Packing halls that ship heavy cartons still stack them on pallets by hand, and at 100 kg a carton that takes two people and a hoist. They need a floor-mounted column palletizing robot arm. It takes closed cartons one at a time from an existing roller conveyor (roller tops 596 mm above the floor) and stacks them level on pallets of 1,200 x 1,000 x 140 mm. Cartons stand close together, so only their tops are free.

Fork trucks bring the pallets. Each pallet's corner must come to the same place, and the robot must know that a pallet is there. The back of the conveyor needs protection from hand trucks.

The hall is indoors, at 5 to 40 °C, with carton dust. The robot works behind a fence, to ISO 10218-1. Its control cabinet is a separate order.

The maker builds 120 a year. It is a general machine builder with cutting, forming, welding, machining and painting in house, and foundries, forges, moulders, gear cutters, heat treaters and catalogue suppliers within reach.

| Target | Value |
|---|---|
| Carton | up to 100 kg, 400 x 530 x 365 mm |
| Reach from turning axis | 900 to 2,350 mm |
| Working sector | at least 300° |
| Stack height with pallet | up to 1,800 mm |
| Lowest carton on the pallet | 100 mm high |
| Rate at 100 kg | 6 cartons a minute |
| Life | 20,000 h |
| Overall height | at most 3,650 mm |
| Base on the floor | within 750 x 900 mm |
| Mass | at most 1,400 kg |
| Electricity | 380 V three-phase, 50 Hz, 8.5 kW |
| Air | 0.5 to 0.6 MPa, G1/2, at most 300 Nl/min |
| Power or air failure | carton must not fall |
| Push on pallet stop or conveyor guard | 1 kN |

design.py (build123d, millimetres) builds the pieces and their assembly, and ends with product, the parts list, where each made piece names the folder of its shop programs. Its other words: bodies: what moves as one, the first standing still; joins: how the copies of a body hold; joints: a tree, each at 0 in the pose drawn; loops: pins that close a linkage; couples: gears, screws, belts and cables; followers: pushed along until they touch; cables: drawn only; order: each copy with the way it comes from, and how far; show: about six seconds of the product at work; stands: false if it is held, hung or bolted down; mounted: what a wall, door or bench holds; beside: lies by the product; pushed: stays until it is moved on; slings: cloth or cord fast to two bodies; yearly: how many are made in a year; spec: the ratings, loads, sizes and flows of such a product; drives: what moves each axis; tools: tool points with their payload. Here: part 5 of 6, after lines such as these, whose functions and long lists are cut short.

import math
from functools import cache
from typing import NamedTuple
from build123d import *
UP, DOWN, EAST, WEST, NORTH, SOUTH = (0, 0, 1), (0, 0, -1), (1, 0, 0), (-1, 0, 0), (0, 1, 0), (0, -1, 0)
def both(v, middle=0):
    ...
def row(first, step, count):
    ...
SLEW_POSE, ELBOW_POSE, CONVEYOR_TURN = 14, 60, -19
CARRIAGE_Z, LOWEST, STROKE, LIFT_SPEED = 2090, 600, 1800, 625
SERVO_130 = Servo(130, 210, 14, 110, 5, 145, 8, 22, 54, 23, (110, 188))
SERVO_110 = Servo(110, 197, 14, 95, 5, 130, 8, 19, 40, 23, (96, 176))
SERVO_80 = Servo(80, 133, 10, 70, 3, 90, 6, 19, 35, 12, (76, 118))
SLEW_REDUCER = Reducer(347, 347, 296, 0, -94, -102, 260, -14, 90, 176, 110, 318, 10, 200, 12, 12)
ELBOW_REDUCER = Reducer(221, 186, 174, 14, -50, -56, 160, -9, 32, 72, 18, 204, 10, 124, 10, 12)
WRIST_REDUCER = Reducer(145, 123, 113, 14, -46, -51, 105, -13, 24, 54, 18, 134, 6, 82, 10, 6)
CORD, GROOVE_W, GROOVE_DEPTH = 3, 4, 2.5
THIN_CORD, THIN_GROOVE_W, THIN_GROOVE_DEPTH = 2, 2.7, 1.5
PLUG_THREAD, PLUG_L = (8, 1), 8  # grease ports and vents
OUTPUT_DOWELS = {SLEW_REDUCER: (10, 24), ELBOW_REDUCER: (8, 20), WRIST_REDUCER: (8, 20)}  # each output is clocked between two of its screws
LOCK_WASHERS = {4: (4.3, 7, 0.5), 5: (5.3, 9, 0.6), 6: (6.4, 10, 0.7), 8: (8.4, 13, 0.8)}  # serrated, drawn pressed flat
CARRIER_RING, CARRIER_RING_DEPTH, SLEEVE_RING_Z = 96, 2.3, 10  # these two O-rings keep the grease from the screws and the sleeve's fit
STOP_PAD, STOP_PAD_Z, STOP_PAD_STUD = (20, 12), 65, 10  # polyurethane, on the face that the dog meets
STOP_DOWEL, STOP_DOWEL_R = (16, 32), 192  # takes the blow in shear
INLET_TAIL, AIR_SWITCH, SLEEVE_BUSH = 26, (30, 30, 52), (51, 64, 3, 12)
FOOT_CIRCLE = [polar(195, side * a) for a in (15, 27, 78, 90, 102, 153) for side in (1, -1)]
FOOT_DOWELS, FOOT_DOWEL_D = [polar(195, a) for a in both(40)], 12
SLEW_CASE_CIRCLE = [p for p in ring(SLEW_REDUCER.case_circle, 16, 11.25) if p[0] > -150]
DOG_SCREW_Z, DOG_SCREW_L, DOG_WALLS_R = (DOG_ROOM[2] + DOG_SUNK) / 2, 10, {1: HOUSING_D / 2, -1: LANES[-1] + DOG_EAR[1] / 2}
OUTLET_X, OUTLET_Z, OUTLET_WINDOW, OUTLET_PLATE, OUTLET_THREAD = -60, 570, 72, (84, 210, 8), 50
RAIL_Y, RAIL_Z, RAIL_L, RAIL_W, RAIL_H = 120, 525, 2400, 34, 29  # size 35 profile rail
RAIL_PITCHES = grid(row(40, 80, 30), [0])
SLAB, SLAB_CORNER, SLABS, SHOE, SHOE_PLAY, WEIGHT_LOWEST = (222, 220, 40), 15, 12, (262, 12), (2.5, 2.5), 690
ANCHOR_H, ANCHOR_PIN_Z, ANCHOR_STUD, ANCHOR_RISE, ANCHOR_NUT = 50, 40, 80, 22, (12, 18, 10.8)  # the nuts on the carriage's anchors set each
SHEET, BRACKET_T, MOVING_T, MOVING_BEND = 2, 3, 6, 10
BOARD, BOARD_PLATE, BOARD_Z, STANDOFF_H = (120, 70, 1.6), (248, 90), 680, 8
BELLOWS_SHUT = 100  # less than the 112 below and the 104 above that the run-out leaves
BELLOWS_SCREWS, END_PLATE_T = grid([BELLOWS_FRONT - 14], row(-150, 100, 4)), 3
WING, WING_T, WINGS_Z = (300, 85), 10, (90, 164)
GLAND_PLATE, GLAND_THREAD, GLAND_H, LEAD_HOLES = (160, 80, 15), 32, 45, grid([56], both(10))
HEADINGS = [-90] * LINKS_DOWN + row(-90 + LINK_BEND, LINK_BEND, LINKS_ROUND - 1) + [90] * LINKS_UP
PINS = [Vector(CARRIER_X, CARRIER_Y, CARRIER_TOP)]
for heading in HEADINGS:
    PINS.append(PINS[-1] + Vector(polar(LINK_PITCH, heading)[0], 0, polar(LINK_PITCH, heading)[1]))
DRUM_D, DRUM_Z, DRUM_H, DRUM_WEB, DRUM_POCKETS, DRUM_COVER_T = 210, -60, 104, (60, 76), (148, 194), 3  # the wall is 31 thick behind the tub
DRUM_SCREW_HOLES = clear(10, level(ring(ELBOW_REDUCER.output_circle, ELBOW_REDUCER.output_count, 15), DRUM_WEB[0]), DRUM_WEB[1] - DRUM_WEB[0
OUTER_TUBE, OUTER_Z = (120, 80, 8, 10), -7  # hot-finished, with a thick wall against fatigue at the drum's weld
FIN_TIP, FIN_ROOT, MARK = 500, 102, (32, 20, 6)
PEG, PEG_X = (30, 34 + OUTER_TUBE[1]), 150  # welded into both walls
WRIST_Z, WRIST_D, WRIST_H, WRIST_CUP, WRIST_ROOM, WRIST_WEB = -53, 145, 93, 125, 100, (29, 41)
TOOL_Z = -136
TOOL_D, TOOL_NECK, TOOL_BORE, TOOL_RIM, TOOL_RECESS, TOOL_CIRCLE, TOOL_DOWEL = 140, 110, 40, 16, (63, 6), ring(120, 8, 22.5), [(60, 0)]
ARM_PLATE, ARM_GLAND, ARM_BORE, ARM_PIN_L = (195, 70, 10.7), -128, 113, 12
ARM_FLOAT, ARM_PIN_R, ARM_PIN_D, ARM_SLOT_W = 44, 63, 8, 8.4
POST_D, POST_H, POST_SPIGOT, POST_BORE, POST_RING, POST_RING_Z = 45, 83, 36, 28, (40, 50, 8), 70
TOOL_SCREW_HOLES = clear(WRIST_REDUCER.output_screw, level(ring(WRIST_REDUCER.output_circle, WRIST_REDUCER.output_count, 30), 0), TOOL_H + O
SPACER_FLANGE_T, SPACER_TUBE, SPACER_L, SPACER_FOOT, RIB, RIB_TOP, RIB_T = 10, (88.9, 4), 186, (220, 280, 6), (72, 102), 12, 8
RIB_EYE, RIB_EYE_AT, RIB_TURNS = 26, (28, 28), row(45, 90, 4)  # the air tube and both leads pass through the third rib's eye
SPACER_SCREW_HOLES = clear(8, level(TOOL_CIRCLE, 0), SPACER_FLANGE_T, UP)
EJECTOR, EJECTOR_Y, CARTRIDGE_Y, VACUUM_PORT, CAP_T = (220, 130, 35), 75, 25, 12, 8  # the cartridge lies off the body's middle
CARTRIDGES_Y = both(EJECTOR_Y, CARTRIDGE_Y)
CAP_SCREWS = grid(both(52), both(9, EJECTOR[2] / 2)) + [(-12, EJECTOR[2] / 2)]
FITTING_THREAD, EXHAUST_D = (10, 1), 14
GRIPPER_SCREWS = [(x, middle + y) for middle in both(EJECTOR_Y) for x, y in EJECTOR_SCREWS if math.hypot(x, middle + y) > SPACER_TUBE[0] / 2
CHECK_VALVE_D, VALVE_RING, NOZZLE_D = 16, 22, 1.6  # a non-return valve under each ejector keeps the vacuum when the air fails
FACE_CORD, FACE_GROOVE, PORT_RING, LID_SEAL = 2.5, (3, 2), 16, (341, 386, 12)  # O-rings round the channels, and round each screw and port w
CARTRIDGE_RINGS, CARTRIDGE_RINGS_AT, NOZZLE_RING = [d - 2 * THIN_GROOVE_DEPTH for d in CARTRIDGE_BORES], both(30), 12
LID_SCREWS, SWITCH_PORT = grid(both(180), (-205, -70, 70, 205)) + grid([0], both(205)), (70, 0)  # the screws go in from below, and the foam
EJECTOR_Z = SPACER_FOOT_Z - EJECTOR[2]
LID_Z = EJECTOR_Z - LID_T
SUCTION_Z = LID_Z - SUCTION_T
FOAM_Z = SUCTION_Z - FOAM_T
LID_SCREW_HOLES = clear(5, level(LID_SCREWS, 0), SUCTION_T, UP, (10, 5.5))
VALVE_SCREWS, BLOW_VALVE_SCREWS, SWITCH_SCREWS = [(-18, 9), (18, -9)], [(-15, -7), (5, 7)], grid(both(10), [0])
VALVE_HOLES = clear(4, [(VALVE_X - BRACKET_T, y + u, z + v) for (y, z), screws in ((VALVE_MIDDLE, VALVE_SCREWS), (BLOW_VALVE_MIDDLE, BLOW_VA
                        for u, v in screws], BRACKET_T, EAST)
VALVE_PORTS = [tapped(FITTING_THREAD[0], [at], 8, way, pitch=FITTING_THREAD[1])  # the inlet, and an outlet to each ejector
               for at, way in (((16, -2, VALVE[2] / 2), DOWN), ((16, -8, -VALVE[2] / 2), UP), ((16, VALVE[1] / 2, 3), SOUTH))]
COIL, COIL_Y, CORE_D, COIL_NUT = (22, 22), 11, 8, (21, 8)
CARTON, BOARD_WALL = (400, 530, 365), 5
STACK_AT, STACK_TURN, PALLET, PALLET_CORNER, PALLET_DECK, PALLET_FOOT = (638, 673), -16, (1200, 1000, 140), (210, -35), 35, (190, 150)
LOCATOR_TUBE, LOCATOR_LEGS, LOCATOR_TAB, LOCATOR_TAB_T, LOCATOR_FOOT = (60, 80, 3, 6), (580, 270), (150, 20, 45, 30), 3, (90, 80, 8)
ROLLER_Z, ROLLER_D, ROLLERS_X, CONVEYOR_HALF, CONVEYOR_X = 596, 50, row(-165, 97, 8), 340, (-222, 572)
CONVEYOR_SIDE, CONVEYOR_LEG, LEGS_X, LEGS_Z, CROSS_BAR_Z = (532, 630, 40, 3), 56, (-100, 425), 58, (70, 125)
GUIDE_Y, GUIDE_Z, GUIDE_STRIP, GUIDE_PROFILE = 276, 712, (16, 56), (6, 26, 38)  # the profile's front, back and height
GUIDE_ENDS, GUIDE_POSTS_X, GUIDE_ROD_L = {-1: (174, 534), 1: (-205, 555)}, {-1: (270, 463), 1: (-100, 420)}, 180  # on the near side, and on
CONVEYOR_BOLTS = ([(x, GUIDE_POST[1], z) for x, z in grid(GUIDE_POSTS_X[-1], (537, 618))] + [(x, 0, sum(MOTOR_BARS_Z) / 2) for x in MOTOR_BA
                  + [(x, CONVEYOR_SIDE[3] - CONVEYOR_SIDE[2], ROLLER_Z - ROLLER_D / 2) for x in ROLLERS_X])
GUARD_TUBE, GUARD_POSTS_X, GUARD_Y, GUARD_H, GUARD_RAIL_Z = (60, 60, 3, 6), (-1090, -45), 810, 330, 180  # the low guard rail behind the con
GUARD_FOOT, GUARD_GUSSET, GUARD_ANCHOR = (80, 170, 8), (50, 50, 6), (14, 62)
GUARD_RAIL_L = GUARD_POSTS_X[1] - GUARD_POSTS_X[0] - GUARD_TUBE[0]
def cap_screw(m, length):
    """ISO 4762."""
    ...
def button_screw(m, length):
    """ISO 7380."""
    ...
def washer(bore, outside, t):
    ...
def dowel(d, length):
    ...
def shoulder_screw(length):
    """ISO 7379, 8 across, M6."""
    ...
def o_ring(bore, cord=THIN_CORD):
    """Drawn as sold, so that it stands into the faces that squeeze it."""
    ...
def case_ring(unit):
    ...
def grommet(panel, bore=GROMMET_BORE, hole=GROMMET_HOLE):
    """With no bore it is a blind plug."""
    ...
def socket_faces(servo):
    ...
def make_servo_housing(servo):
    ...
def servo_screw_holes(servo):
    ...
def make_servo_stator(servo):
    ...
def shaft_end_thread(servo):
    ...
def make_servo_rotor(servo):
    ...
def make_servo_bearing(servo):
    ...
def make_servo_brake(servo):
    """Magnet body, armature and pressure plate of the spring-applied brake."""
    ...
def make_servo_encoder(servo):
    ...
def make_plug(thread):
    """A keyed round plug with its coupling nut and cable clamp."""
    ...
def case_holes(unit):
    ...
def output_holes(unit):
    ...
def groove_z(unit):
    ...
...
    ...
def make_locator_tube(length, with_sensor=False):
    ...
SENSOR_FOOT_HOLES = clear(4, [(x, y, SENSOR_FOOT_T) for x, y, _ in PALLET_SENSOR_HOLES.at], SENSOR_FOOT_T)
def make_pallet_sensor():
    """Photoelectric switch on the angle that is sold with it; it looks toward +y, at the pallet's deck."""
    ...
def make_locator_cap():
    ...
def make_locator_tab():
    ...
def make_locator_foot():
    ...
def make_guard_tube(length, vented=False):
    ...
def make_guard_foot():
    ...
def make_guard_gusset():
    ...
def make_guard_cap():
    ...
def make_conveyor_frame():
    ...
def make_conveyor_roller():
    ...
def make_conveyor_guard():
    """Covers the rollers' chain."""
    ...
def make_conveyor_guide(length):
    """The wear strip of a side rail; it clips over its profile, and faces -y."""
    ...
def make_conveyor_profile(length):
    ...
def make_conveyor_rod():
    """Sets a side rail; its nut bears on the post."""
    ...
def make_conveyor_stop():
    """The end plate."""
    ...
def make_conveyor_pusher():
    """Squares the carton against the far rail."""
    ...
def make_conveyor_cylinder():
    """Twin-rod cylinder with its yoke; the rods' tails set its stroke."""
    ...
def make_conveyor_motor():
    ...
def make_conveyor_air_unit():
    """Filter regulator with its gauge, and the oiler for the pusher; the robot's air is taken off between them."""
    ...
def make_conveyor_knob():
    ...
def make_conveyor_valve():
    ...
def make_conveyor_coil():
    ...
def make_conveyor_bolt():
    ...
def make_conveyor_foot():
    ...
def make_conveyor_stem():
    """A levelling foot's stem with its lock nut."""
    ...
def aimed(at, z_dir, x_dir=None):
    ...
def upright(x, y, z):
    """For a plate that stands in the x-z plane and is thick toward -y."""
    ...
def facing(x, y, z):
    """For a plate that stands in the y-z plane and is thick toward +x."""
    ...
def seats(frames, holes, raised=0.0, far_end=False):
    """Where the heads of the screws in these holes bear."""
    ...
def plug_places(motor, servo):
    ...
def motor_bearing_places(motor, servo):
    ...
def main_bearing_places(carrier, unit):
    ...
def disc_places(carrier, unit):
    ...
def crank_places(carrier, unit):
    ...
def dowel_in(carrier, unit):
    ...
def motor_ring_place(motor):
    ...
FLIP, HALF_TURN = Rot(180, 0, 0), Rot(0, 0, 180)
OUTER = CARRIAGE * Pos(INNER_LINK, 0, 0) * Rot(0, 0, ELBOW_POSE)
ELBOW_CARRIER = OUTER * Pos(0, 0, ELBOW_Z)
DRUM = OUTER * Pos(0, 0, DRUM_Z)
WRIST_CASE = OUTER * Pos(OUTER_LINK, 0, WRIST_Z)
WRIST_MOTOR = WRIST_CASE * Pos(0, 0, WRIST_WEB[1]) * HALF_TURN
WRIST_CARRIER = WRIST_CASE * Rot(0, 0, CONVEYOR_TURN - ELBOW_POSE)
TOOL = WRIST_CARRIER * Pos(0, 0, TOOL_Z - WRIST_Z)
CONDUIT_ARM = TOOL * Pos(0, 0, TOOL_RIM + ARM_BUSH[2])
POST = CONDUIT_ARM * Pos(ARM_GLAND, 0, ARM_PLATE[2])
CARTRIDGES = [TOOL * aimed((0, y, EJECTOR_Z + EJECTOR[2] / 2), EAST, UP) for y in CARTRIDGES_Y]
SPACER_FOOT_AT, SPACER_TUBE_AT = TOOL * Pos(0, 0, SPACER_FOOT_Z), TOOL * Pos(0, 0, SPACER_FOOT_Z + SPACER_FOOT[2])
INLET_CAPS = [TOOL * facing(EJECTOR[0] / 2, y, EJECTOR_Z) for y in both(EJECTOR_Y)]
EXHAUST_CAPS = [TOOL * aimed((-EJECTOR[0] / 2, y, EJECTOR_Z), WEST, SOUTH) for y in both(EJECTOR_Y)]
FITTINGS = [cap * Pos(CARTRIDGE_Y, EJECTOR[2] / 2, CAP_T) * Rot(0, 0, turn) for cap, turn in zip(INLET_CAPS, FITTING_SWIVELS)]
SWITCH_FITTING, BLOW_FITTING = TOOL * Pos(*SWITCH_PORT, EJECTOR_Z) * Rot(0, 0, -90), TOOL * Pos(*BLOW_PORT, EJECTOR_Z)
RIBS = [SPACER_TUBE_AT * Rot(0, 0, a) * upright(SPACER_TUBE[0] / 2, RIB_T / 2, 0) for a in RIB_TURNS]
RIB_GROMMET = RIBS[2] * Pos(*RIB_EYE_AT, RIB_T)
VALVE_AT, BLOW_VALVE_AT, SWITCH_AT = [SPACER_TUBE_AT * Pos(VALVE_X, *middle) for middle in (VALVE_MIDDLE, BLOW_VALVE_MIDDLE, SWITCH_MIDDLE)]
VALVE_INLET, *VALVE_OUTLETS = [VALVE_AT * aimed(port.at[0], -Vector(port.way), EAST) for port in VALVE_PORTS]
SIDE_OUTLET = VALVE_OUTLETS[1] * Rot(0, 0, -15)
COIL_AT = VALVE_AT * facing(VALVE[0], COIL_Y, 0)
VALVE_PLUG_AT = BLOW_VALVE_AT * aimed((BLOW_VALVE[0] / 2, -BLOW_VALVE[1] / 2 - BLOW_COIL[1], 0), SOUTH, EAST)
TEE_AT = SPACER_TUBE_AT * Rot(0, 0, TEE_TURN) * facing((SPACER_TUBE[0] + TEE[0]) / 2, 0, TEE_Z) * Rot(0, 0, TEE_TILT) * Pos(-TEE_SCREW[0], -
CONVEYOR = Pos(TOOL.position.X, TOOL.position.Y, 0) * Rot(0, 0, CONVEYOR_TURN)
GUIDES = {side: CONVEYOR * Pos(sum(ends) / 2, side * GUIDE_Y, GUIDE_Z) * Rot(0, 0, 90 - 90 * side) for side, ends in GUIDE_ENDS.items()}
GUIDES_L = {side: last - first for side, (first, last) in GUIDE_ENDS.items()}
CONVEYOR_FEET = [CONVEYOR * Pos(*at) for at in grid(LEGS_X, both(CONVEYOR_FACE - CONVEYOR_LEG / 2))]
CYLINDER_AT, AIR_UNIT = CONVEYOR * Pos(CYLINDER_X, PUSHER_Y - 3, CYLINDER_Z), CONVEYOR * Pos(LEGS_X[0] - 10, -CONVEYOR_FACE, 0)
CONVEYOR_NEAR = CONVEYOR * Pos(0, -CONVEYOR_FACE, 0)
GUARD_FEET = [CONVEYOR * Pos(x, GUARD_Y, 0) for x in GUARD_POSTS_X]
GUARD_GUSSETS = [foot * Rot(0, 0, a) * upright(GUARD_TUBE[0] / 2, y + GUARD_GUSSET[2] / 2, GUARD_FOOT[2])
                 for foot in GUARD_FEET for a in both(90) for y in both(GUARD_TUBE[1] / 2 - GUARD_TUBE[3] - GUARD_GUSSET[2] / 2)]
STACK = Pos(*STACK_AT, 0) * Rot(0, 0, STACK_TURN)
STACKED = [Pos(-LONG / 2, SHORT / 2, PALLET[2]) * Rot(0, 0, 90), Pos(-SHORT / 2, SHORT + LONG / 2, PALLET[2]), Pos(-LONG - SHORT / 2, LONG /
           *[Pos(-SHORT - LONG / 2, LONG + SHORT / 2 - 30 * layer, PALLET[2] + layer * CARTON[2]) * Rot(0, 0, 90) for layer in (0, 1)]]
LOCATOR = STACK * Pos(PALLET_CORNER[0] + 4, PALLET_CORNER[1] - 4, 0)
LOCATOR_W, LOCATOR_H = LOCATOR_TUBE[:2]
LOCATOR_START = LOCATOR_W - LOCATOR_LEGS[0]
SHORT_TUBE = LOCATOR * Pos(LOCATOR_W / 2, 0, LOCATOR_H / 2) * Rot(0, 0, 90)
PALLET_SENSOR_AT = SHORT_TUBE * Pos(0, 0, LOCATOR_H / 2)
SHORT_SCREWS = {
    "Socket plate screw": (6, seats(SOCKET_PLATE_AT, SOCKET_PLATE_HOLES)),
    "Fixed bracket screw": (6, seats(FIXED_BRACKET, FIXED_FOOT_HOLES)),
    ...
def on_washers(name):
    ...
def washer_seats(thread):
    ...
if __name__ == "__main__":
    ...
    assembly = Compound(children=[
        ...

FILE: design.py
        *[at * make_main_bearing(ELBOW_REDUCER) for at in main_bearing_places(ELBOW_CARRIER, ELBOW_REDUCER)],  # Elbow main bearing
        *[at * make_cycloid_disc(ELBOW_REDUCER) for at in disc_places(ELBOW_CARRIER, ELBOW_REDUCER)],  # Elbow cycloid disc
        *[at * make_crank(ELBOW_REDUCER) for at in crank_places(ELBOW_CARRIER, ELBOW_REDUCER)],  # Elbow crank
        DRUM * make_drum(),  # Drum-1
        dowel_in(ELBOW_CARRIER, ELBOW_REDUCER),  # Elbow dowel-1
        *[at * cap_screw(10, 30) for at in seats(DRUM, DRUM_SCREW_HOLES)],  # Drum screw
        DRUM * Pos(0, 0, -DRUM_COVER_T) * make_drum_cover(),  # Drum cover-1
        *[at * button_screw(5, 10) for at in on_washers("Drum cover screw")],  # Drum cover screw
        DRUM * HALF_TURN * Pos(DRUM_D / 2, 0, DRUM_H - MARK[2] - 1) * make_zero_mark(),  # Zero mark-1
        OUTER * Pos(0, 0, OUTER_Z) * make_outer_tube(),  # Outer tube-1
        *[OUTER * aimed((0, 0, OUTER_Z - side * WING_T / 2), (0, 0, side), EAST) * make_fin_gusset() for side in (-1, 1)],  # Fin gusset
        OUTER * Pos(PEG_X, 0, OUTER_Z - OUTER_TUBE[1] / 2) * make_stop_peg(),  # Stop peg-1
        WRIST_CASE * make_wrist_housing(),  # Wrist housing-1
        WRIST_CASE * make_reducer_case(WRIST_REDUCER),  # Wrist case-1
        WRIST_CASE * Pos(0, 0, WRIST_REDUCER.bottom) * make_output_seal(WRIST_REDUCER),  # Wrist seal-1
        WRIST_CASE * Pos(0, 0, groove_z(WRIST_REDUCER)) * case_ring(WRIST_REDUCER),  # Wrist O-ring-1
        *[at * cap_screw(6, 25) for at in seats(WRIST_CASE, case_holes(WRIST_REDUCER))],  # Wrist case screw
        WRIST_MOTOR * make_servo_housing(SERVO_80),  # Wrist motor-1
        motor_ring_place(WRIST_MOTOR) * o_ring(SERVO_80.spigot),  # Wrist motor O-ring-1
        WRIST_MOTOR * make_servo_stator(SERVO_80),  # Wrist stator-1
        WRIST_MOTOR * make_servo_brake(SERVO_80),  # Wrist brake-1
        WRIST_MOTOR * make_servo_encoder(SERVO_80),  # Wrist encoder-1
        *[at * make_servo_bearing(SERVO_80) for at in motor_bearing_places(WRIST_MOTOR, SERVO_80)],  # Wrist motor bearing
        *[at * make_plug(SERVO_80.socket) for at in plug_places(WRIST_MOTOR, SERVO_80)],  # Wrist plug
        *[at * cap_screw(6, 16) for at in seats(WRIST_MOTOR, servo_screw_holes(SERVO_80))],  # Wrist motor screw
        WRIST_MOTOR * make_servo_rotor(SERVO_80),  # Wrist rotor-1
        WRIST_MOTOR * make_input_gear(WRIST_REDUCER, SERVO_80, WRIST_WEB),  # Wrist input gear-1

        WRIST_CARRIER * make_reducer_carrier(WRIST_REDUCER),  # Wrist carrier-1
        *[at * make_main_bearing(WRIST_REDUCER) for at in main_bearing_places(WRIST_CARRIER, WRIST_REDUCER)],  # Wrist main bearing
        *[at * make_cycloid_disc(WRIST_REDUCER) for at in disc_places(WRIST_CARRIER, WRIST_REDUCER)],  # Wrist cycloid disc
        *[at * make_crank(WRIST_REDUCER) for at in crank_places(WRIST_CARRIER, WRIST_REDUCER)],  # Wrist crank
        TOOL * make_tool_flange(),  # Tool flange-1
        dowel_in(WRIST_CARRIER, WRIST_REDUCER),  # Wrist dowel-1
        *[at * cap_screw(10, 35) for at in seats(TOOL, TOOL_SCREW_HOLES)],  # Tool flange screw
        TOOL * Pos(*TOOL_DOWEL[0], -8) * dowel(8, 20),  # Tool dowel-1
        CONDUIT_ARM * make_conduit_arm(),  # Conduit arm-1
        CONDUIT_ARM * make_arm_bush(),  # Conduit arm bush-1
        POST * make_conduit_post(),  # Conduit post-1
        POST * Pos(0, 0, POST_RING_Z) * washer(*POST_RING),  # Post bumper-1
        *[TOOL * Pos(0, y, TOOL_RIM) * shoulder_screw(ARM_PIN_L) for y in both(ARM_PIN_R)],  # Conduit arm screw
        TOOL * Pos(0, 0, -SPACER_FLANGE_T) * make_spacer_flange(),  # Spacer flange-1
        *[at * cap_screw(8, 25) for at in seats(TOOL * Pos(0, 0, -SPACER_FLANGE_T), SPACER_SCREW_HOLES)],  # Spacer screw
        SPACER_TUBE_AT * make_spacer_tube(),  # Spacer tube-1
        SPACER_FOOT_AT * make_spacer_foot(),  # Spacer foot-1
        *[at * make_spacer_rib() for at in RIBS],  # Spacer rib
        RIB_GROMMET * grommet(RIB_T, RIB_EYE - 5, RIB_EYE),  # Rib grommet-1
        *[TOOL * Pos(0, y, EJECTOR_Z) * make_ejector_body() for y in both(EJECTOR_Y)],  # Ejector body
        *[at * make_cartridge() for at in CARTRIDGES],  # Ejector cartridge
        *[at * Pos(0, 0, CARTRIDGE_RINGS_AT[0]) * o_ring(CARTRIDGE_RINGS[0]) for at in CARTRIDGES],  # Exhaust O-ring
        *[at * Pos(0, 0, CARTRIDGE_RINGS_AT[1]) * o_ring(CARTRIDGE_RINGS[1]) for at in CARTRIDGES],  # Cartridge O-ring
        *[at * Pos(0, 0, (EJECTOR[0] - THIN_GROOVE_DEPTH) / 2) * o_ring(NOZZLE_RING) for at in CARTRIDGES],  # Nozzle O-ring
        *[at * make_ejector_cap(True) for at in INLET_CAPS],  # Inlet cap
        *[at * make_ejector_cap(False) for at in EXHAUST_CAPS],  # Exhaust cap
        *[at * button_screw(5, 16) for at in seats(INLET_CAPS, INLET_CAP_HOLES["screw holes"]) + seats(EXHAUST_CAPS, EXHAUST_CAP_HOLES["screw holes"])],  # Cap screw
        *[at * make_elbow_fitting(8) for at in (*FITTINGS, SIDE_OUTLET)],  # Air fitting
        SWITCH_FITTING * make_elbow_fitting(4),  # Switch fitting-1
        BLOW_FITTING * make_fitting(6),  # Blow-off fitting-1
        *[TOOL * Pos(0, y, LID_Z) * make_check_valve() for y in CARTRIDGES_Y],  # Non-return valve
        *[TOOL * Pos(0, y, EJECTOR_Z - FACE_GROOVE[1] / 2) * o_ring(VALVE_RING, FACE_CORD) for y in CARTRIDGES_Y],  # Ejector O-ring
        TOOL * Pos(0, 0, LID_Z) * make_suction_lid(),  # Suction lid-1
        *[at * cap_screw(5, 20) for at in seats(TOOL * Pos(0, 0, SUCTION_Z), LID_SCREW_HOLES)],  # Lid screw
        TOOL * Pos(0, 0, SUCTION_Z) * make_suction_plate(),  # Suction plate-1
        TOOL * Pos(0, 0, LID_Z - FACE_GROOVE[1] / 2) * make_lid_seal(),  # Lid O-ring-1

        *[TOOL * Pos(*at, LID_Z - FACE_GROOVE[1] / 2) * o_ring(PORT_RING, FACE_CORD) for at in GRIPPER_SCREWS],  # Port O-ring
        TOOL * Pos(0, 0, FOAM_Z) * make_foam_pad(),  # Foam pad-1
        *[SPACER_TUBE_AT * Pos(*at, BRACKET_T * (at in VALVE_FOOT_SCREWS)) * cap_screw(8, 65) for at in GRIPPER_SCREWS],  # Gripper screw
        SPACER_TUBE_AT * make_valve_bracket(),  # Valve bracket-1
        VALVE_AT * make_valve(),  # Valve-1
        COIL_AT * make_valve_coil(),  # Valve coil-1
        COIL_AT * Pos(0, 0, COIL[1]) * make_coil_nut(),  # Coil nut-1
        VALVE_INLET * make_fitting(10),  # Inlet fitting-1
        VALVE_OUTLETS[0] * make_fitting(8),  # Outlet fitting-1
        BLOW_VALVE_AT * make_blow_valve(),  # Blow-off valve-1
        VALVE_PLUG_AT * make_valve_plug(),  # Valve plug-1
        SWITCH_AT * make_vacuum_switch(),  # Vacuum switch-1
        SWITCH_AT * make_switch_display(),  # Switch display-1
        TEE_AT * make_tee(),  # Air tee-1
        *[at * cap_screw(4, 20) for at in seats(TEE_AT, TEE_HOLE)],  # Tee screw
        *[at * button_screw(4, 10) for at in on_washers("Valve screw")],  # Valve screw

        *[at * washer(*LOCK_WASHERS[4]) for at in washer_seats(4)],  # Lock washer M4
        *[at * washer(*LOCK_WASHERS[5]) for at in washer_seats(5)],  # Lock washer M5
        *[at * washer(*LOCK_WASHERS[6]) for at in washer_seats(6)],  # Lock washer M6
        *[at * washer(*LOCK_WASHERS[8]) for at in washer_seats(8)],  # Lock washer M8

        *[at * make_carton() for at in [TOOL * Pos(0, 0, FOAM_Z - CARTON[2]), *[STACK * place for place in STACKED]]],  # Carton
        STACK * Pos(PALLET_CORNER[0] - PALLET[0] / 2, PALLET_CORNER[1] + PALLET[1] / 2, 0) * make_pallet(),  # Pallet-1
        LOCATOR * Pos(LOCATOR_START, -LOCATOR_W / 2, LOCATOR_H / 2) * make_locator_tube(LOCATOR_LEGS[0]),  # Long locator tube-1
        SHORT_TUBE * make_locator_tube(LOCATOR_LEGS[1], True),  # Short locator tube-1
        PALLET_SENSOR_AT * make_pallet_sensor(),  # Pallet sensor-1
        *[at * button_screw(4, 6) for at in seats(PALLET_SENSOR_AT, SENSOR_FOOT_HOLES)],  # Pallet sensor screw
        *[LOCATOR * Pos(x, y, 2) * Rot(0, 0, a) * make_locator_cap() for x, y, a in ((LOCATOR_W, -LOCATOR_W / 2, 0), (LOCATOR_START, -LOCATOR_W / 2, 180), (LOCATOR_W / 2, LOCATOR_LEGS[1], 90))],  # Locator cap
        *[LOCATOR * at * make_locator_tab() for at in (*[aimed((x, -7, LOCATOR_H), WEST, SOUTH) for x in (-30, LOCATOR_START + 180)], upright(7, LOCATOR_LEGS[1] - 20, LOCATOR_H))],  # Locator tab
        *[LOCATOR * Pos(x, y, 0) * Rot(0, 0, a) * make_locator_foot() for x, y, a in ((15, -LOCATOR_W, -90), (LOCATOR_START + 45, -LOCATOR_W, -90), (LOCATOR_W, LOCATOR_LEGS[1] - 45, 0))],  # Locator foot
        CONVEYOR * make_conveyor_frame(),  # Conveyor frame-1
        *[CONVEYOR * Pos(x, 0, ROLLER_Z - ROLLER_D / 2) * make_conveyor_roller() for x in ROLLERS_X],  # Conveyor roller
        CONVEYOR * make_conveyor_guard(),  # Conveyor guard-1
        GUIDES[-1] * make_conveyor_guide(GUIDES_L[-1]),  # Conveyor near guide-1
        GUIDES[1] * make_conveyor_guide(GUIDES_L[1]),  # Conveyor far guide-1
        GUIDES[-1] * make_conveyor_profile(GUIDES_L[-1]),  # Conveyor near profile-1
        GUIDES[1] * make_conveyor_profile(GUIDES_L[1]),  # Conveyor far profile-1
        *[CONVEYOR * aimed((x, side * (GUIDE_Y + GUIDE_PROFILE[1]), GUIDE_Z), (0, side, 0)) * make_conveyor_rod() for side, xs in GUIDE_POSTS_X.items() for x in xs],  # Conveyor rod
        CONVEYOR * make_conveyor_stop(),  # Conveyor stop-1
        CONVEYOR * make_conveyor_pusher(),  # Conveyor pusher-1
        CYLINDER_AT * make_conveyor_cylinder(),  # Conveyor cylinder-1
        CONVEYOR * make_conveyor_motor(),  # Conveyor gearmotor-1
        AIR_UNIT * make_conveyor_air_unit(),  # Conveyor air unit-1
        AIR_UNIT * Pos(-32, -26, 468) * make_conveyor_knob(),  # Conveyor knob-1
        CONVEYOR_NEAR * make_conveyor_valve(),  # Conveyor valve-1
        CONVEYOR_NEAR * make_conveyor_coil(),  # Conveyor coil-1
        *[at * make_conveyor_bolt() for at in [CONVEYOR_NEAR * upright(x, -out, z) for x, out, z in CONVEYOR_BOLTS] + [CONVEYOR * facing(LEGS_X[1] + CONVEYOR_LEG / 2, y, sum(CROSS_BAR_Z) / 2) for y in both(45)]],  # Conveyor bolt
        *[at * make_conveyor_foot() for at in CONVEYOR_FEET],  # Conveyor foot
        *[at * make_conveyor_stem() for at in CONVEYOR_FEET],  # Conveyor stem
        *[at * make_guard_foot() for at in GUARD_FEET],  # Guard foot
        *[at * aimed((0, 0, GUARD_FOOT[2]), WEST, UP) * make_guard_tube(GUARD_H) for at in GUARD_FEET],  # Guard post
        *[at * make_guard_gusset() for at in GUARD_GUSSETS],  # Guard gusset
        *[at * Pos(0, 0, GUARD_FOOT[2] + GUARD_H) * make_guard_cap() for at in GUARD_FEET],  # Guard cap
        GUARD_FEET[0] * Pos(GUARD_TUBE[0] / 2, 0, GUARD_RAIL_Z) * make_guard_tube(GUARD_RAIL_L, True),  # Guard rail-1
    ])


# The product. Socket screws in drives, guides and stops are class 12.9; every screw is set with medium thread locker

STEEL, SHEET_STEEL, HOUSING_STEEL, GEAR_STEEL, ALUMINIUM = "mild steel S235", "steel DC01", "structural steel S355", "case-hardening steel 16MnCr5", "aluminium 6061-T6"
BLUE, YELLOW, ORANGE, BLACK, BLACKENED, BRIGHT = "#0b86dc paint", "#fbae17 paint", "#f57c14 paint", "black paint", "blackened steel", "steel"
pieces, counts, bodies, joins = {}, {}, {"base": []}, []


def copies(name, *numbers):
    return [f"{name}-{k}" for k in numbers or range(1, counts[name] + 1)]


def enter(name, count, body, **about):
    """body: one for all copies, or one for each."""
    pieces[name], counts[name] = about, count
    for copy, where in zip(copies(name), body if isinstance(body, list) else [body] * count):
        bodies.setdefault(where, []).append(copy)


def made(name, count, body, material, finish):
    enter(name, count, body, folder=name.lower().replace(" ", "_"), material=material, finish=finish)


def standard(name, count, body, size, finish=None):
    enter(name, count, body, bought=size, **({"finish": finish} if finish else {}))


def bought(name, count, body, sold_as, grams, finish=BRIGHT, material="steel C45", threads=(), **more):
    enter(name, count, body, bought=sold_as, grams=grams, finish=finish, material=material, **({"threads": list(threads)} if threads else {}), **more)


def inside(*patterns):
    return [{"male": False, "d": h.d, "pitch": h.pitch, "from": list(p), "to": list(Vector(p) + Vector(h.way) * h.depth)} for h in patterns for p in h.at]


def axial(male, d, pitch, z0, z1):
    return [{"male": male, "d": d, "pitch": pitch, "from": [0, 0, z0], "to": [0, 0, z1]}]


def servo_unit(axis, body, servo, sold_as, grams):
    sockets = [{"male": True, "d": servo.socket, "pitch": 1, "from": [x, 0, z], "to": [x + servo.socket / 2, 0, z]} for x, z in socket_faces(servo)]
    share = lambda part: round(grams * part)
    bought(f"{axis} motor", 1, body, sold_as, share(0.31), BLACK, "aluminium A380", sockets)
    bought(f"{axis} stator", 1, body, sold_as, share(0.34), "copper")
    bought(f"{axis} rotor", 1, f"{axis.lower()} rotor", sold_as, share(0.21), threads=inside(shaft_end_thread(servo)))
    bought(f"{axis} motor bearing", 2, body, sold_as, share(0.009), material="bearing steel 100Cr6")
    bought(f"{axis} encoder", 1, body, sold_as, share(0.02), "green plastic", "PBT-GF30")
    bought(f"{axis} brake", 1, body, sold_as, share(0.1), BLACKENED)
    bought(f"{axis} plug", 2, body, f"keyed M{servo.socket} servo cable plug, {'angled' if axis == 'Lift' else 'straight'}", round(servo.socket ** 3 / 140), BLACK, "zinc", axial(False, servo.socket, 1, 0, servo.socket / 2))
    standard(f"{axis} motor screw", 4, body, f"ISO4762 M{servo.screw}x{25 if servo.screw == 8 else 16}", BLACKENED)
    if axis != "Lift":
        standard(f"{axis} motor O-ring", 1, body, f"ORING {servo.spigot}x{THIN_CORD}")
    return [c for part in ("motor", "stator", "rotor", "motor bearing", "encoder", "brake") for c in copies(f"{axis} {part}")]


def reducer_unit(axis, case_body, carrier_body, unit, sold_as, grams, case=0.32):
    """case: its share of the mass."""
    share = lambda part: round(grams * part)
    bought(f"{axis} case", 1, case_body, sold_as, share(case), threads=inside(case_holes(unit)) if unit is SLEW_REDUCER else ())
    bought(f"{axis} seal", 1, case_body, sold_as, share(0.003), "black rubber", "rubber NBR")
    bought(f"{axis} carrier", 1, carrier_body, sold_as, share(0.37), threads=inside(output_holes(unit)))
    bought(f"{axis} main bearing", 2, carrier_body, sold_as, share(0.033), "chrome", "bearing steel 100Cr6")
    bought(f"{axis} cycloid disc", 2, carrier_body, sold_as, share(0.064), BLACKENED, "bearing steel 100Cr6")
    bought(f"{axis} crank", 3, carrier_body, sold_as, share(0.01), material=GEAR_STEEL)
    standard(f"{axis} dowel", 1, carrier_body, "ISO2338 {}x{}".format(*OUTPUT_DOWELS[unit]))
    standard(f"{axis} O-ring", 1, case_body, f"ORING {unit.body - 2 * GROOVE_DEPTH:g}x{CORD}")
    return [c for part in ("case", "seal", "carrier", "main bearing", "cycloid disc", "crank") for c in copies(f"{axis} {part}")]


SLEW_REDUCER_NAME = "hollow cycloidal reducer, size 200C, 34.86:1, 1960 N m, with main bearings and centre gear"
ELBOW_REDUCER_NAME = "cycloidal reducer, size 125N, 121:1, 1225 N m, with main bearings for 3430 N m and input gear"
WRIST_REDUCER_NAME = "cycloidal reducer, size 20E, 81:1, 167 N m, with main bearings and input gear"
GEARHEAD_NAME = "planetary gearbox, size 115, 10:1, 230 N m"
CONVEYOR_NAME = "infeed roller conveyor 780 x 680, a machine of its own"
LINK_BODIES = [f"carrier link {k}" for k in row(1, 1, len(HEADINGS))]

made("Floor plate", 1, "base", STEEL, BLUE)
made("Pedestal shell", 1, "base", STEEL, BLUE)
made("Pedestal back", 1, "base", STEEL, BLUE)
made("Socket plate", 1, "base", STEEL, BLUE)
standard("Socket plate screw", 4, "base", "ISO4762 M6x14")
made("Pedestal top", 1, "base", STEEL, BLUE)
made("Cable sleeve", 1, "base", HOUSING_STEEL, BLACKENED)
made("Inner slew stop", 1, "base", "steel C45", BLACKENED)
made("Outer slew stop", 1, "base", "steel C45", BLACKENED)
standard("Anchor stud", 4, "base", "ROD M16x62")  # resin anchors; the 125 mm that lie in the concrete are left out
standard("Anchor washer", 4, "base", "ISO7089 M16")
standard("Anchor nut", 4, "base", "ISO4032 M16")
bought("Power socket", 1, "base", "Han 16B bulkhead socket, 32 poles and earth, 500 V 16 A", 320, "grey paint", "aluminium A380")
bought("Signal socket", 1, "base", "Han 16B bulkhead socket, 40 poles, 250 V 10 A", 300, "grey paint", "aluminium A380")
standard("Socket screw", 8, "base", "ISO4762 M4x12")
bought("Air inlet", 1, "base", "G1/2 bulkhead union for 10 mm tube", 90, "nickel", "brass C360", axial(True, 20, 1.5, 0, -INLET_TAIL) + axial(False, 20.955, 1.814, 6, 20))
bought("Inlet nut", 1, "base", "lock nut M20x1.5", 15, "nickel", "brass C360", axial(False, 20, 1.5, 0, 6))
bought("Air pressure switch", 1, "base", "in-line pressure switch 24 V PNP, set to 4 bar, M20x1.5 to 10 mm tube", 110, "light grey plastic", "PBT-GF30", axial(False, 20, 1.5, 0, -12))
bought("Sleeve bush", 2, "base", "edge protecting bush for a 57 bore", 10, "black plastic", "PA6")
standard("Stop dowel", 2, "base", "ISO2338 {}x{}".format(*STOP_DOWEL))
bought("Stop pad", 2, "base", "polyurethane buffer 20 x 12, 90 Shore A, with M6 stud", 9, "black rubber", "TPU", axial(True, 6, 1, 0, -STOP_PAD_STUD))
bought("Earth lug", 1, "base", "ring terminal M6 for 6 mm2", 3, "tin", "copper")
standard("Earth bolt", 1, "base", "ISO4762 M6x14")
standard("Earth nut", 1, "base", "ISO4032 M6")
standard("Sleeve screw", 4, "base", "ISO4762 M6x20", BLACKENED)
standard("Sleeve O-ring", 1, "base", f"ORING {SLEEVE_RING:g}x{THIN_CORD}")
standard("Pedestal O-ring", 1, "base", f"ORING {CARRIER_RING}x{CORD}")
standard("Stop screw", 4, "base", "ISO4762 M10x55", BLACKENED)
standard("Slew carrier screw", 12, "base", "ISO4762 M12x40", BLACKENED)

slew_reducer = reducer_unit("Slew", "column", "base", SLEW_REDUCER, SLEW_REDUCER_NAME, 55600)
slew_motor = servo_unit("Slew", "column", SERVO_130, "AC servo motor 380 V 2.3 kW 2000 rpm 11 N m, with 24 V brake, PTC thermal protector and absolute encoder", 11500)
bought("Centre gear", 1, "centre gear", SLEW_REDUCER_NAME, 5600, material=GEAR_STEEL)
bought("Centre bearing outer", 2, ["base", "column"], "ball bearing 61816", 90, "chrome", "bearing steel 100Cr6")
bought("Centre bearing inner", 2, "centre gear", "ball bearing 61816", 60, "chrome", "bearing steel 100Cr6")
bought("Centre spring", 1, "column", "bearing preload disc spring 99 x 86 x 0.8, free height 2.8", 12, BLACKENED, "spring steel", flexible=True)
made("Slew housing", 1, "column", STEEL, BLUE)
made("Slew pinion", 1, "slew rotor", GEAR_STEEL, BRIGHT)
made("End washer", 2, ["slew rotor", "lift pinion"], STEEL, "zinc steel")
standard("End screw", 2, ["slew rotor", "lift pinion"], "ISO4762 M8x20", BLACKENED)
standard("Slew case screw", len(SLEW_CASE_CIRCLE), "column", "ISO4762 M10x70", BLACKENED)
bought("Bonded washer", len(SLEW_CASE_CIRCLE), "column", "steel sealing washer with bonded NBR lip, M10", 1, "zinc steel")
bought("Grease plug", 6, ["column"] * 2 + ["carriage"] * 2 + ["outer link"] * 2, "taper plug DIN 906 M8x1", 2, BLACKENED, threads=axial(True, *PLUG_THREAD, 0, -PLUG_L))
made("Slew dog", 2, "column", "alloy steel 42CrMo4", BLACKENED)
standard("Dog screw", 2, "column", f"ISO4026 M8x{DOG_SCREW_L}")
standard("Foot dowel", 2, "column", f"ISO2338 {FOOT_DOWEL_D}x40")
standard("Foot screw", len(FOOT_CIRCLE), "column", "ISO4762 M12x50", BLACKENED)
bought("Sleeve seal", 1, "column", "rotary lip seal 65x85x10", 35, "black rubber", "rubber NBR")

COLUMN_WELDMENT = {"Foot flange": 1, "Rear channel": 1, "Front channel": 1, "Weight guide": 2, "Weight rest": 4, "Column gusset": 4, "Top plate": 1, "Sheave stand": 2,
                   "Rail pad": 2, "Rack pad": 1, "Buffer block": 2, "Bellows bracket": 4, "Hoist boss": 2}
for name, count in COLUMN_WELDMENT.items():
    made(name, count, "column", HOUSING_STEEL if "channel" in name else STEEL, BLUE)
bought("Hoist ring", 2, "column", "swivel hoist ring M16, 1.12 t", 550, "#c4201c paint", threads=axial(True, 16, 2, 0, -20))
bought("Rail", 2, "column", f"profile rail, size 35, {RAIL_L} long", 15100, material="bearing steel 100Cr6")
standard("Rail screw", 2 * len(RAIL_PITCHES), "column", "ISO4762 M8x30", BLACKENED)
bought("Rack", 1, "column", "hardened and ground rack, module 3, 29 x 29 x 2036", 11600, BLACKENED)
standard("Rack screw", 16, "column", "ISO4762 M8x35", BLACKENED)
bought("Buffer", 2, "column", "cellular polyurethane buffer 63 x 63 with M10 stud, 250 J at 40 mm", 160, "black rubber", "TPU", axial(True, 10, 1.5, 0, -25))
bought("Overtravel sensor", 2, "column", "inductive proximity switch 24 V PNP, normally closed, 8 mm range", 60, "orange plastic", "PBT-GF30")
standard("Sensor screw", 4, "column", "ISO4762 M4x20")
standard("Blanking screw", 2, "column", "ISO7380 M4x8", "zinc steel")
bought("Column grommet", 1, "column", "grommet for a 14 hole in a 10 wall", 2, "black rubber", "rubber EPDM")
made("Sheave shaft", 1, "column", "steel C45", BLACKENED)
made("Middle spacer", 1, "column", STEEL, "zinc steel")
made("Outer spacer", 2, "column", STEEL, "zinc steel")
made("Sheave", 2, ["near sheave", "far sheave"], "steel C45", BLACKENED)
standard("Shaft set screw", 2, "column", "ISO4026 M8x20")
standard("Sheave bearing inner", 4, "column", "BEARING 6205")
standard("Sheave bearing outer", 4, ["near sheave"] * 2 + ["far sheave"] * 2, "BEARING 6205")
made("Outlet plate", 1, "column", ALUMINIUM, "aluminium")
standard("Outlet screw", 4, "column", "ISO7380 M6x16")
bought("Trunk gland", 1, "column", "conduit fitting M50x1.5 for 42.5 conduit", 60, "black plastic", "PA6", axial(True, OUTLET_THREAD, 1.5, 0, -17))
bought("Gland nut", 1, "column", "lock nut M50x1.5", 12, "black plastic", "PA6", axial(False, OUTLET_THREAD, 1.5, 0, 8))
bought("Conduit clip", 2, "column", "conduit holder for 42.5 conduit", 20, "black plastic", "PA6")
standard("Clip screw", 2, "column", "ISO7380 M6x12")
made("Fixed bracket", 1, "column", STEEL, BLUE)
made("Fixed bracket back", 1, "column", STEEL, BLUE)
standard("Fixed bracket screw", 2, "column", "ISO4762 M6x12")
made("Board plate", 1, "column", "galvanised steel DX51D", "zinc steel")
made("Junction board", 1, "column", "FR4", "green plastic")
standard("Board plate screw", 4, "column", "ISO7380 M5x10")
bought("Edge strip", 1, "column", "clip-on edge protecting strip for 2 mm sheet, 97 long", 3, "black rubber", "rubber EPDM")
standard("Standoff", 4, "column", f"STANDOFF M3x{STANDOFF_H}")
standard("Board screw", 4, "column", "ISO4762 M3x6")
for name, count in {"Cover side": 2, "Cover wrap": 1, "Hood side": 2, "Hood wrap": 1, "Hood apron": 1}.items():
    made(name, count, "column", SHEET_STEEL, YELLOW)
standard("Cover screw", 6, "column", "ISO7380 M5x10")
standard("Hood screw", 12, "column", "ISO7380 M5x10")
standard("Lower frame screw", 2, "column", "ISO4762 M6x12")
standard("Upper frame screw", 2, "column", "ISO4762 M6x40")
bought("Frame spacer", 2, "column", "distance sleeve 6.4 x 12 x 25", 16, "zinc steel")
standard("Bellows screw", 4 * len(BELLOWS_SCREWS), ["column"] * 8 + ["carriage"] * 8, "ISO7380 M4x6", "zinc steel")
made("End frame", 2, "column", STEEL, BLUE)

made("Weight slab", SLABS, "counterweight", STEEL, "dark grey paint")
made("Weight shoe", 2, "counterweight", "acetal (POM)", "white plastic")
standard("Tie rod", 2, "counterweight", "ROD M16x550")
standard("Tie washer", 2, "counterweight", "ISO7089 M16")
standard("Tie nut", 2, "counterweight", "ISO7040 M16")
bought("Weight anchor", 2, "counterweight", "leaf chain anchor LH0844 with pin, tapped M16", 110, BLACKENED, threads=axial(False, 16, 2, 0, 22))

for name, count in {"Carriage plate": 1, "Carriage rib": 2, "Carriage lug": 4, "Inner tube": 1, "Wing gusset": 4, "Knee gusset": 2, "Elbow stop": 1}.items():
    made(name, count, "carriage", STEEL, YELLOW)
made("Elbow housing", 1, "carriage", HOUSING_STEEL, YELLOW)
bought("Carriage anchor", 2, "carriage", "adjusting leaf chain anchor LH0844 with pin and M12 stud", 190, BLACKENED, threads=axial(True, 12, 1.75, 0, -ANCHOR_STUD))
standard("Chain nut", 4, "carriage", "ISO4032 M12")
bought("Guide block", 4, "carriage", "sealed, preloaded ball guide block, size 35, 70 x 112", 1450, material="bearing steel 100Cr6", threads=inside(BLOCK_THREADS))
standard("Block screw", 16, "carriage", "ISO4762 M8x30", BLACKENED)
bought("Gearhead housing", 1, "carriage", GEARHEAD_NAME, 3400, BLACK, threads=inside(ADAPTER_THREADS))
bought("Motor adapter", 1, "carriage", "gearbox adapter plate for a servo of 130 frame", 1150, "#1c2250 paint", ALUMINIUM, inside(GEARHEAD_MOTOR_HOLES))
standard("Adapter screw", 4, "carriage", "ISO4762 M6x35", BLACKENED)
bought("Gearhead bearing", 2, "carriage", GEARHEAD_NAME, 290, "chrome", "bearing steel 100Cr6")
bought("Gearhead shaft", 1, "lift pinion", GEARHEAD_NAME, 1150, threads=inside(GEARHEAD_END_THREAD))
bought("Gearhead planet", 3, "lift pinion", GEARHEAD_NAME, 130, material=GEAR_STEEL)
bought("Gearhead sun", 1, "lift rotor", GEARHEAD_NAME, 400, material=GEAR_STEEL)
standard("Gearhead screw", 4, "carriage", "ISO4762 M8x30", BLACKENED)
made("Lift pinion", 1, "lift pinion", GEAR_STEEL, BRIGHT)
lift_motor = servo_unit("Lift", "carriage", SERVO_130, "AC servo motor 380 V 3 kW 2000 rpm 14.3 N m, with 24 V brake, PTC thermal protector and absolute encoder", 12500)
bought("Greaser axle", 1, "carriage", "flanged axle for a lubricating pinion, with grease elbow", 380, BLACKENED, threads=inside(AXLE_THREAD))
bought("Greaser pinion", 1, "greaser pinion", "lubricating pinion with grease channels, module 3, 17 teeth", 50, "white plastic", "PA6")
standard("Axle screw", 2, "carriage", "ISO4762 M5x20")
bought("Greaser washer", 1, "carriage", "washer ISO 7093 M6", 3, "zinc steel")
standard("Greaser screw", 1, "carriage", "ISO4762 M6x12")
made("Side cover", 2, "carriage", "stainless steel 304", "stainless steel")
standard("Side cover screw", 6, "carriage", "ISO7380 M4x10")
bought("Grease pump", 1, "carriage", "grease pump with its own battery and timer, 250 cm3, on its mounting angle", 900, "light grey plastic", "PA6-GF30")
made("Carriage frame", 2, "carriage", HOUSING_STEEL, BLUE)
standard("Frame screw", 4, "carriage", "ISO7380 M6x12")
# A stiffener in every pleat rides on the rails and keeps the bellows in line; only the cloth is drawn
for end in ("Lower", "Upper"):
    bought(f"{end} bellows", 1, "column", f"pleated way cover 370 x 110, {BELLOWS_SHUT} to 2050 long over its end plates, {end.lower()}", 2100, "black fabric", "fabric")
bought("Bellows end plate", 4, ["column"] * 2 + ["carriage"] * 2, "tapped end plate of the way cover, sold on it", 270, BLACK, STEEL, inside(END_PLATE_THREADS))
made("Moving bracket", 1, "carriage", HOUSING_STEEL, BLUE)
standard("Moving bracket screw", 2, "carriage", "ISO4762 M6x12")
bought("Oval grommet", 1, "carriage", "oval grommet 60 x 46 for a 10 wall", 8, "black rubber", "rubber EPDM")
bought("Carrier fixed end", 1, "column", "cable carrier 25 x 103, end with tongue", 90, "black plastic", "PA6-GF30", inside(end_threads(False)))
bought("Carrier moving end", 1, "carriage", "cable carrier 25 x 103, end with fork", 90, "black plastic", "PA6-GF30", inside(end_threads(True)))
bought("Carrier link", len(HEADINGS), LINK_BODIES, "cable carrier link 25 x 103, R100", 75, "black plastic", "PA6-GF30")
bought("Carrier pin", 2 * len(PINS), [body for body in LINK_BODIES + ["carriage"] for _ in range(2)], "cable carrier pin 12", 1, "#e8dc50 plastic", "acetal (POM)")
standard("Fixed end screw", 4, "column", "ISO7380 M5x16")
standard("Moving end screw", 4, "carriage", "ISO7380 M5x20")

bought("Grease nipple", 2, ["carriage", "outer link"], "grease nipple DIN 71412 A M6", 3, "zinc steel", threads=axial(True, 6, 1, 0, -6))
made("Gland plate", 4, ["carriage"] * 2 + ["outer link"] * 2, ALUMINIUM, "aluminium")
standard("Gland plate screw", 16, ["carriage"] * 8 + ["outer link"] * 8, "ISO4762 M5x16")
bought("Lead gland", 1, "carriage", "cable gland M32x1.5 with a two-hole insert", 40, "black plastic", "PA6", axial(True, GLAND_THREAD, 1.5, 0, -11))
bought("Lead grommet", 4, ["carriage"] * 2 + ["outer link"] * 2, "grommet for a 14 hole in a 15 plate", 2, "black rubber", "rubber EPDM")
bought("Blind grommet", 4, ["carriage"] * 2 + ["outer link"] * 2, "blind grommet for a 14 hole in a 15 plate", 3, "black rubber", "rubber EPDM")
bought("Conduit gland", 4, ["carriage", "outer link", "outer link", "conduit arm"], "conduit fitting M32x1.5 for 34.5 conduit", 35, "black plastic", "PA6", axial(True, GLAND_THREAD, 1.5, 0, -11))
elbow_reducer = reducer_unit("Elbow", "carriage", "outer link", ELBOW_REDUCER, ELBOW_REDUCER_NAME, 13900, case=0.27)
elbow_motor = servo_unit("Elbow", "carriage", SERVO_110, "AC servo motor 380 V 1.5 kW 3000 rpm 4.8 N m, with 24 V brake 8 N m, PTC thermal protector and absolute encoder", 7700)
bought("Elbow input gear", 1, "elbow rotor", ELBOW_REDUCER_NAME, 150, material=GEAR_STEEL)
standard("Elbow case screw", 16, "carriage", "ISO4762 M10x30")

for name, count in {"Outer tube": 1, "Fin gusset": 2, "Stop peg": 1, "Zero mark": 1, "Drum cover": 1}.items():
    made(name, count, "outer link", STEEL, YELLOW)
made("Drum", 1, "outer link", HOUSING_STEEL, YELLOW)
made("Wrist housing", 1, "outer link", HOUSING_STEEL, YELLOW)
standard("Drum screw", 12, "outer link", "ISO4762 M10x30", BLACKENED)
standard("Drum cover screw", 4, "outer link", "ISO7380 M5x10")
wrist_reducer = reducer_unit("Wrist", "outer link", "gripper", WRIST_REDUCER, WRIST_REDUCER_NAME, 4700)
wrist_motor = servo_unit("Wrist", "outer link", SERVO_80, "AC servo motor 380 V 0.75 kW 3000 rpm 2.4 N m, with 24 V brake 3.2 N m, PTC thermal protector and absolute encoder", 3100)
bought("Wrist input gear", 1, "wrist rotor", WRIST_REDUCER_NAME, 140, material=GEAR_STEEL)
standard("Input screw", 2, ["elbow rotor", "wrist rotor"], "ISO4762 M6x30", BLACKENED)
standard("Wrist case screw", 16, "outer link", "ISO4762 M6x25")

for name, count in {"Tool flange": 1, "Ejector body": 2, "Suction lid": 1, "Suction plate": 1}.items():
    made(name, count, "gripper", ALUMINIUM, "aluminium")
for name, count in {"Spacer flange": 1, "Spacer tube": 1, "Spacer foot": 1, "Spacer rib": 4}.items():
    made(name, count, "gripper", STEEL, BLUE)
made("Conduit arm", 1, "conduit arm", ALUMINIUM, "aluminium")
made("Conduit post", 1, "conduit arm", ALUMINIUM, "#1a1a1a anodised aluminium")
bought("Conduit arm bush", 1, "conduit arm", "flanged dry-running polymer plain bush 110 x 113 x 10.7", 9, "light grey plastic", "acetal (POM)")
bought("Post bumper", 1, "conduit arm", "rubber bumper ring 40 x 50 x 8", 7, "black rubber", "rubber NR")
made("Inlet cap", 2, "gripper", ALUMINIUM, "#c4201c anodised aluminium")
made("Exhaust cap", 2, "gripper", ALUMINIUM, "#c4201c anodised aluminium")
made("Foam pad", 1, "gripper", "foam", "black foam")  # closed-cell EPDM
made("Valve bracket", 1, "gripper", "stainless steel 304", "stainless steel")
standard("Tool flange screw", 6, "gripper", "ISO4762 M10x35", BLACKENED)
standard("Tool dowel", 1, "gripper", "ISO2338 8x20")
bought("Conduit arm screw", 2, "gripper", "shoulder screw ISO 7379 8x12-M6", 11, BLACKENED, threads=axial(True, 6, 1, 0, -11))
standard("Spacer screw", 8, "gripper", "ISO4762 M8x25", "zinc steel")
standard("Cap screw", 4 * len(CAP_SCREWS), "gripper", "ISO7380 M5x16", "zinc steel")
standard("Lid screw", len(LID_SCREWS), "gripper", "ISO4762 M5x20")
standard("Gripper screw", len(GRIPPER_SCREWS), "gripper", "ISO4762 M8x65", "zinc steel")
standard("Valve screw", len(VALVE_HOLES.at), "gripper", "ISO7380 M4x10")
standard("Tee screw", 1, "gripper", "ISO4762 M4x20", "zinc steel")
bought("Rib grommet", 1, "gripper", "grommet for a 26 hole in an 8 plate", 4, "black rubber", "rubber EPDM")
bought("Ejector cartridge", 2, "gripper", "three-stage ejector cartridge, 1.6 nozzle, 120 Nl/min at 4.5 bar, -75 kPa, with silencer", 45, "grey plastic", "PA6")
standard("Exhaust O-ring", 2, "gripper", f"ORING {CARTRIDGE_RINGS[0]:g}x{THIN_CORD}")
standard("Cartridge O-ring", 2, "gripper", f"ORING {CARTRIDGE_RINGS[1]:g}x{THIN_CORD}")
standard("Nozzle O-ring", 2, "gripper", f"ORING {NOZZLE_RING}x{THIN_CORD}")
standard("Port O-ring", len(GRIPPER_SCREWS), "gripper", f"ORING {PORT_RING}x{FACE_CORD}")
standard("Ejector O-ring", 2, "gripper", f"ORING {VALVE_RING}x{FACE_CORD}")
bought("Non-return valve", 2, "gripper", "press-in vacuum non-return valve 16 x 8 with strainer", 3, "white plastic", "acetal (POM)")
bought("Lid O-ring", 1, "gripper", "endless NBR cord, 2.5 across and 1430 long", 9, "black rubber", "rubber NBR")
FITTING_END = axial(True, *FITTING_THREAD, 0, -7)
bought("Air fitting", 3, "gripper", "push-in elbow M10x1 for 8 mm tube", 14, "white plastic", "PBT-GF30", FITTING_END)
bought("Switch fitting", 1, "gripper", "push-in elbow M10x1 for 4 mm tube", 12, "white plastic", "PBT-GF30", FITTING_END)
for name, tube in (("Blow-off fitting", 6), ("Outlet fitting", 8), ("Inlet fitting", 10)):
    bought(name, 1, "gripper", f"push-in fitting M10x1 for {tube} mm tube", 18, "nickel", "brass C360", FITTING_END)
bought("Air tee", 1, "gripper", "push-in tee for 10 mm tube with a 6 mm branch and a mounting hole", 16, "white plastic", "PBT-GF30")
VALVE_NAME, BLOW_VALVE_NAME = "3/2 solenoid valve 24 V 3 W, 1000 Nl/min, normally open, with two outlets", "2/2 solenoid valve 24 V 2 W, 300 Nl/min, normally closed, with its plug"
SWITCH_NAME = "digital vacuum switch 24 V PNP"
bought("Valve", 1, "gripper", VALVE_NAME, 110, "aluminium", "aluminium A380", inside(back_threads(VALVE_SCREWS), *VALVE_PORTS))
bought("Valve coil", 1, "gripper", VALVE_NAME, 45, "light grey plastic", "PBT-GF30")
bought("Coil nut", 1, "gripper", VALVE_NAME, 4, "#5a3c30 plastic", "PA6")
bought("Blow-off valve", 1, "gripper", BLOW_VALVE_NAME, 105, "light grey paint", "aluminium A380", inside(back_threads(BLOW_VALVE_SCREWS)))
bought("Valve plug", 1, "gripper", BLOW_VALVE_NAME, 8, "#8a7a70 plastic", "PA6")
bought("Vacuum switch", 1, "gripper", SWITCH_NAME, 44, "white plastic", "PBT-GF30", inside(back_threads(SWITCH_SCREWS)))
bought("Switch display", 1, "gripper", SWITCH_NAME, 1, "#3a1412 plastic", "PC")

washer_of = {}
for thread, size in LOCK_WASHERS.items():
    screws = [copy for name, (m, _) in SHORT_SCREWS.items() if m == thread for copy in copies(name)]
    bought(f"Lock washer M{thread}", len(screws), [body for screw in screws for body in bodies if screw in bodies[body]],
           "serrated lock washer {:g} x {:g} x {:g}".format(*size), round(thread ** 3 / 1000, 2), "zinc steel", "spring steel")
    washer_of.update(zip(screws, copies(f"Lock washer M{thread}")))

bought("Carton", 6, ["carton"] + ["base"] * 5, "carton 400 x 530 x 365", 900, "#cfa273 card", "card", prop=True)
bought("Pallet", 1, "base", "plastic pallet 1200 x 1000", 7500, "#3f5fb5 plastic", "HDPE", prop=True)
for name, count in {"Long locator tube": 1, "Short locator tube": 1, "Locator cap": 3, "Locator tab": 3, "Locator foot": 3}.items():
    made(name, count, "base", STEEL, ORANGE)
bought("Pallet sensor", 1, "base", "photoelectric switch 24 V PNP on its mounting angle", 60, "light grey plastic", "PBT-GF30")
standard("Pallet sensor screw", 2, "base", "ISO7380 M4x6", "zinc steel")
GREEN = "#0fa058 plastic"
for name, count, grams, finish in (("frame", 1, 42000, BLUE), ("roller", 8, 1600, "stainless steel"), ("guard", 1, 1200, ORANGE), ("near guide", 1, 170, GREEN), ("far guide", 1, 360, GREEN),
                                   ("near profile", 1, 500, "aluminium"), ("far profile", 1, 1050, "aluminium"), ("rod", 4, 180, "zinc steel"), ("stop", 1, 2800, "stainless steel"),
                                   ("pusher", 1, 1250, "stainless steel"), ("cylinder", 1, 1400, "aluminium"), ("gearmotor", 1, 9000, "dark grey paint"),
                                   ("foot", 4, 200, "black plastic"), ("stem", 4, 100, "zinc steel"), ("air unit", 1, 670, "#c9c4b4 paint"), ("knob", 1, 30, "black plastic"),
                                   ("valve", 1, 140, "light grey paint"), ("coil", 1, 60, "black plastic"), ("bolt", len(CONVEYOR_BOLTS) + 2, 12, "zinc steel")):
    bought(f"Conveyor {name}", count, "base", CONVEYOR_NAME, grams, finish, STEEL, prop=True)
conveyor = [c for name in counts if name.startswith("Conveyor") for c in copies(name)]
for name, count in {"Guard foot": 2, "Guard post": 2, "Guard gusset": 8, "Guard cap": 2, "Guard rail": 1}.items():
    made(name, count, "base", STEEL, "#f7941d paint")

def join(how, *pairs):
    """Each copy of the first piece to the copy named second, or to the copies listed, one for one."""
    for first, second in pairs:
        firsts = copies(first) if first in counts else [first]
        joins.extend([a, b, how] for a, b in zip(firsts, second if isinstance(second, list) else [second] * len(firsts)))


REAR, FRONT, FOOT = "Rear channel-1", "Front channel-1", "Foot flange-1"
# MAG fillet and butt welds
join("weld", ("Pedestal shell", "Floor plate-1"), ("Pedestal back", "Pedestal shell-1"), ("Pedestal back", "Floor plate-1"), ("Pedestal top", "Pedestal shell-1"), ("Pedestal top", "Pedestal back-1"),
     ("Weight guide", [REAR, FRONT]), ("Weight rest", [REAR, REAR, FRONT, FRONT]), (FRONT, REAR), (REAR, FOOT), (FRONT, FOOT), ("Column gusset", [REAR, FRONT] * 2), ("Column gusset", FOOT),
     ("Top plate", REAR), ("Top plate", FRONT), ("Sheave stand", "Top plate-1"), ("Rail pad", FRONT), ("Rack pad", FRONT), ("Buffer block", FRONT),
     ("Bellows bracket", FRONT), ("Hoist boss", FRONT), ("Fixed bracket back", "Fixed bracket-1"),
     ("Cover side", "Cover wrap-1"), ("Hood side", "Hood wrap-1"), ("Hood side", "Hood apron-1"), ("Hood wrap", "Hood apron-1"),
     ("Carriage rib", "Carriage plate-1"), ("Carriage lug", "Carriage plate-1"), ("Inner tube", "Carriage plate-1"), ("Wing gusset", "Carriage plate-1"), ("Wing gusset", "Inner tube-1"),
     ("Knee gusset", "Carriage plate-1"), ("Knee gusset", "Inner tube-1"), ("Elbow stop", "Inner tube-1"), ("Elbow housing", "Inner tube-1"),
     ("Drum", "Outer tube-1"), ("Wrist housing", "Outer tube-1"), ("Fin gusset", "Outer tube-1"), ("Fin gusset", "Drum-1"), ("Stop peg", "Outer tube-1"), ("Zero mark", "Drum-1"),
     ("Spacer flange", "Spacer tube-1"), ("Spacer foot", "Spacer tube-1"), ("Spacer rib", "Spacer tube-1"), ("Spacer rib", "Spacer foot-1"),
     ("Short locator tube", "Long locator tube-1"), *[(name, ["Long locator tube-1"] * 2 + ["Short locator tube-1"]) for name in ("Locator cap", "Locator tab", "Locator foot")],
     ("Guard post", copies("Guard foot")), ("Guard post", "Guard rail-1"), ("Guard cap", copies("Guard post")),
     *[("Guard gusset", copies(name, *[1] * 4, *[2] * 4)) for name in ("Guard post", "Guard foot")])
join("press", ("Foot dowel", "Slew housing-1"), ("Sleeve seal", "Slew housing-1"), ("Tool dowel", "Tool flange-1"), ("Standoff", "Board plate-1"),
     ("Stop dowel", "Pedestal top-1"), ("Slew dowel", "Pedestal top-1"), ("Elbow dowel", "Drum-1"), ("Wrist dowel", "Tool flange-1"),
     ("Sleeve bush", "Cable sleeve-1"), ("Conduit post", "Conduit arm-1"), ("Conduit arm bush", "Conduit arm-1"), ("Non-return valve", "Suction lid-1"),
     ("Centre bearing inner", "Centre gear-1"), ("Sheave bearing outer", ["Sheave-1"] * 2 + ["Sheave-2"] * 2))
join("press", ("Carrier pin", [link for link in copies("Carrier link") + ["Carrier moving end-1"] for _ in range(2)]))  # the pins snap in; their barbs are left out
join("snap", ("Column grommet", FRONT), ("Oval grommet", "Inner tube-1"), ("Rib grommet", "Spacer rib-3"), ("Lead grommet", copies("Gland plate", 2, 2, 4, 4)), ("Blind grommet", copies("Gland plate", 1, 1, 3, 3)))
join("glue", ("Foam pad", "Suction plate-1"), ("Bellows end plate", ["Lower bellows-1", "Upper bellows-1"] * 2))
join("clamp", ("Edge strip", "Board plate-1"))
join("rests", *[(f"Carton-{k}", "Pallet-1") for k in (2, 3, 4, 5)], ("Carton-6", "Carton-5"))


def heading_in(frame, way):
    return [round(v, 6) for v in (frame * Pos(way)).position - frame.position]


def hinge(name, on, frame, moves=None, way=UP, **more):
    return {"name": name, "type": "hinge", "on": on, "moves": moves or name, "at": list(frame.position), "axis": heading_in(frame, way), **more}


def slide(name, on, at, travel, moves=None, **more):
    return {"name": name, "type": "slide", "on": on, "moves": moves or name, "at": list(at), "axis": list(UP), "range": travel, **more}


def link_turns(headings):
    return [b - a for a, b in zip([-90, *headings], headings)]


CARTON_Z = CARRIAGE_Z + TOOL_Z + FOAM_Z - CARTON[2]
LIFT_RANGE = [LOWEST - CARRIAGE_Z, LOWEST + STROKE - CARRIAGE_Z]
WRIST_MIDDLE = ELBOW_POSE - CONVEYOR_TURN - 180  # the conduit's arm then points straight ahead
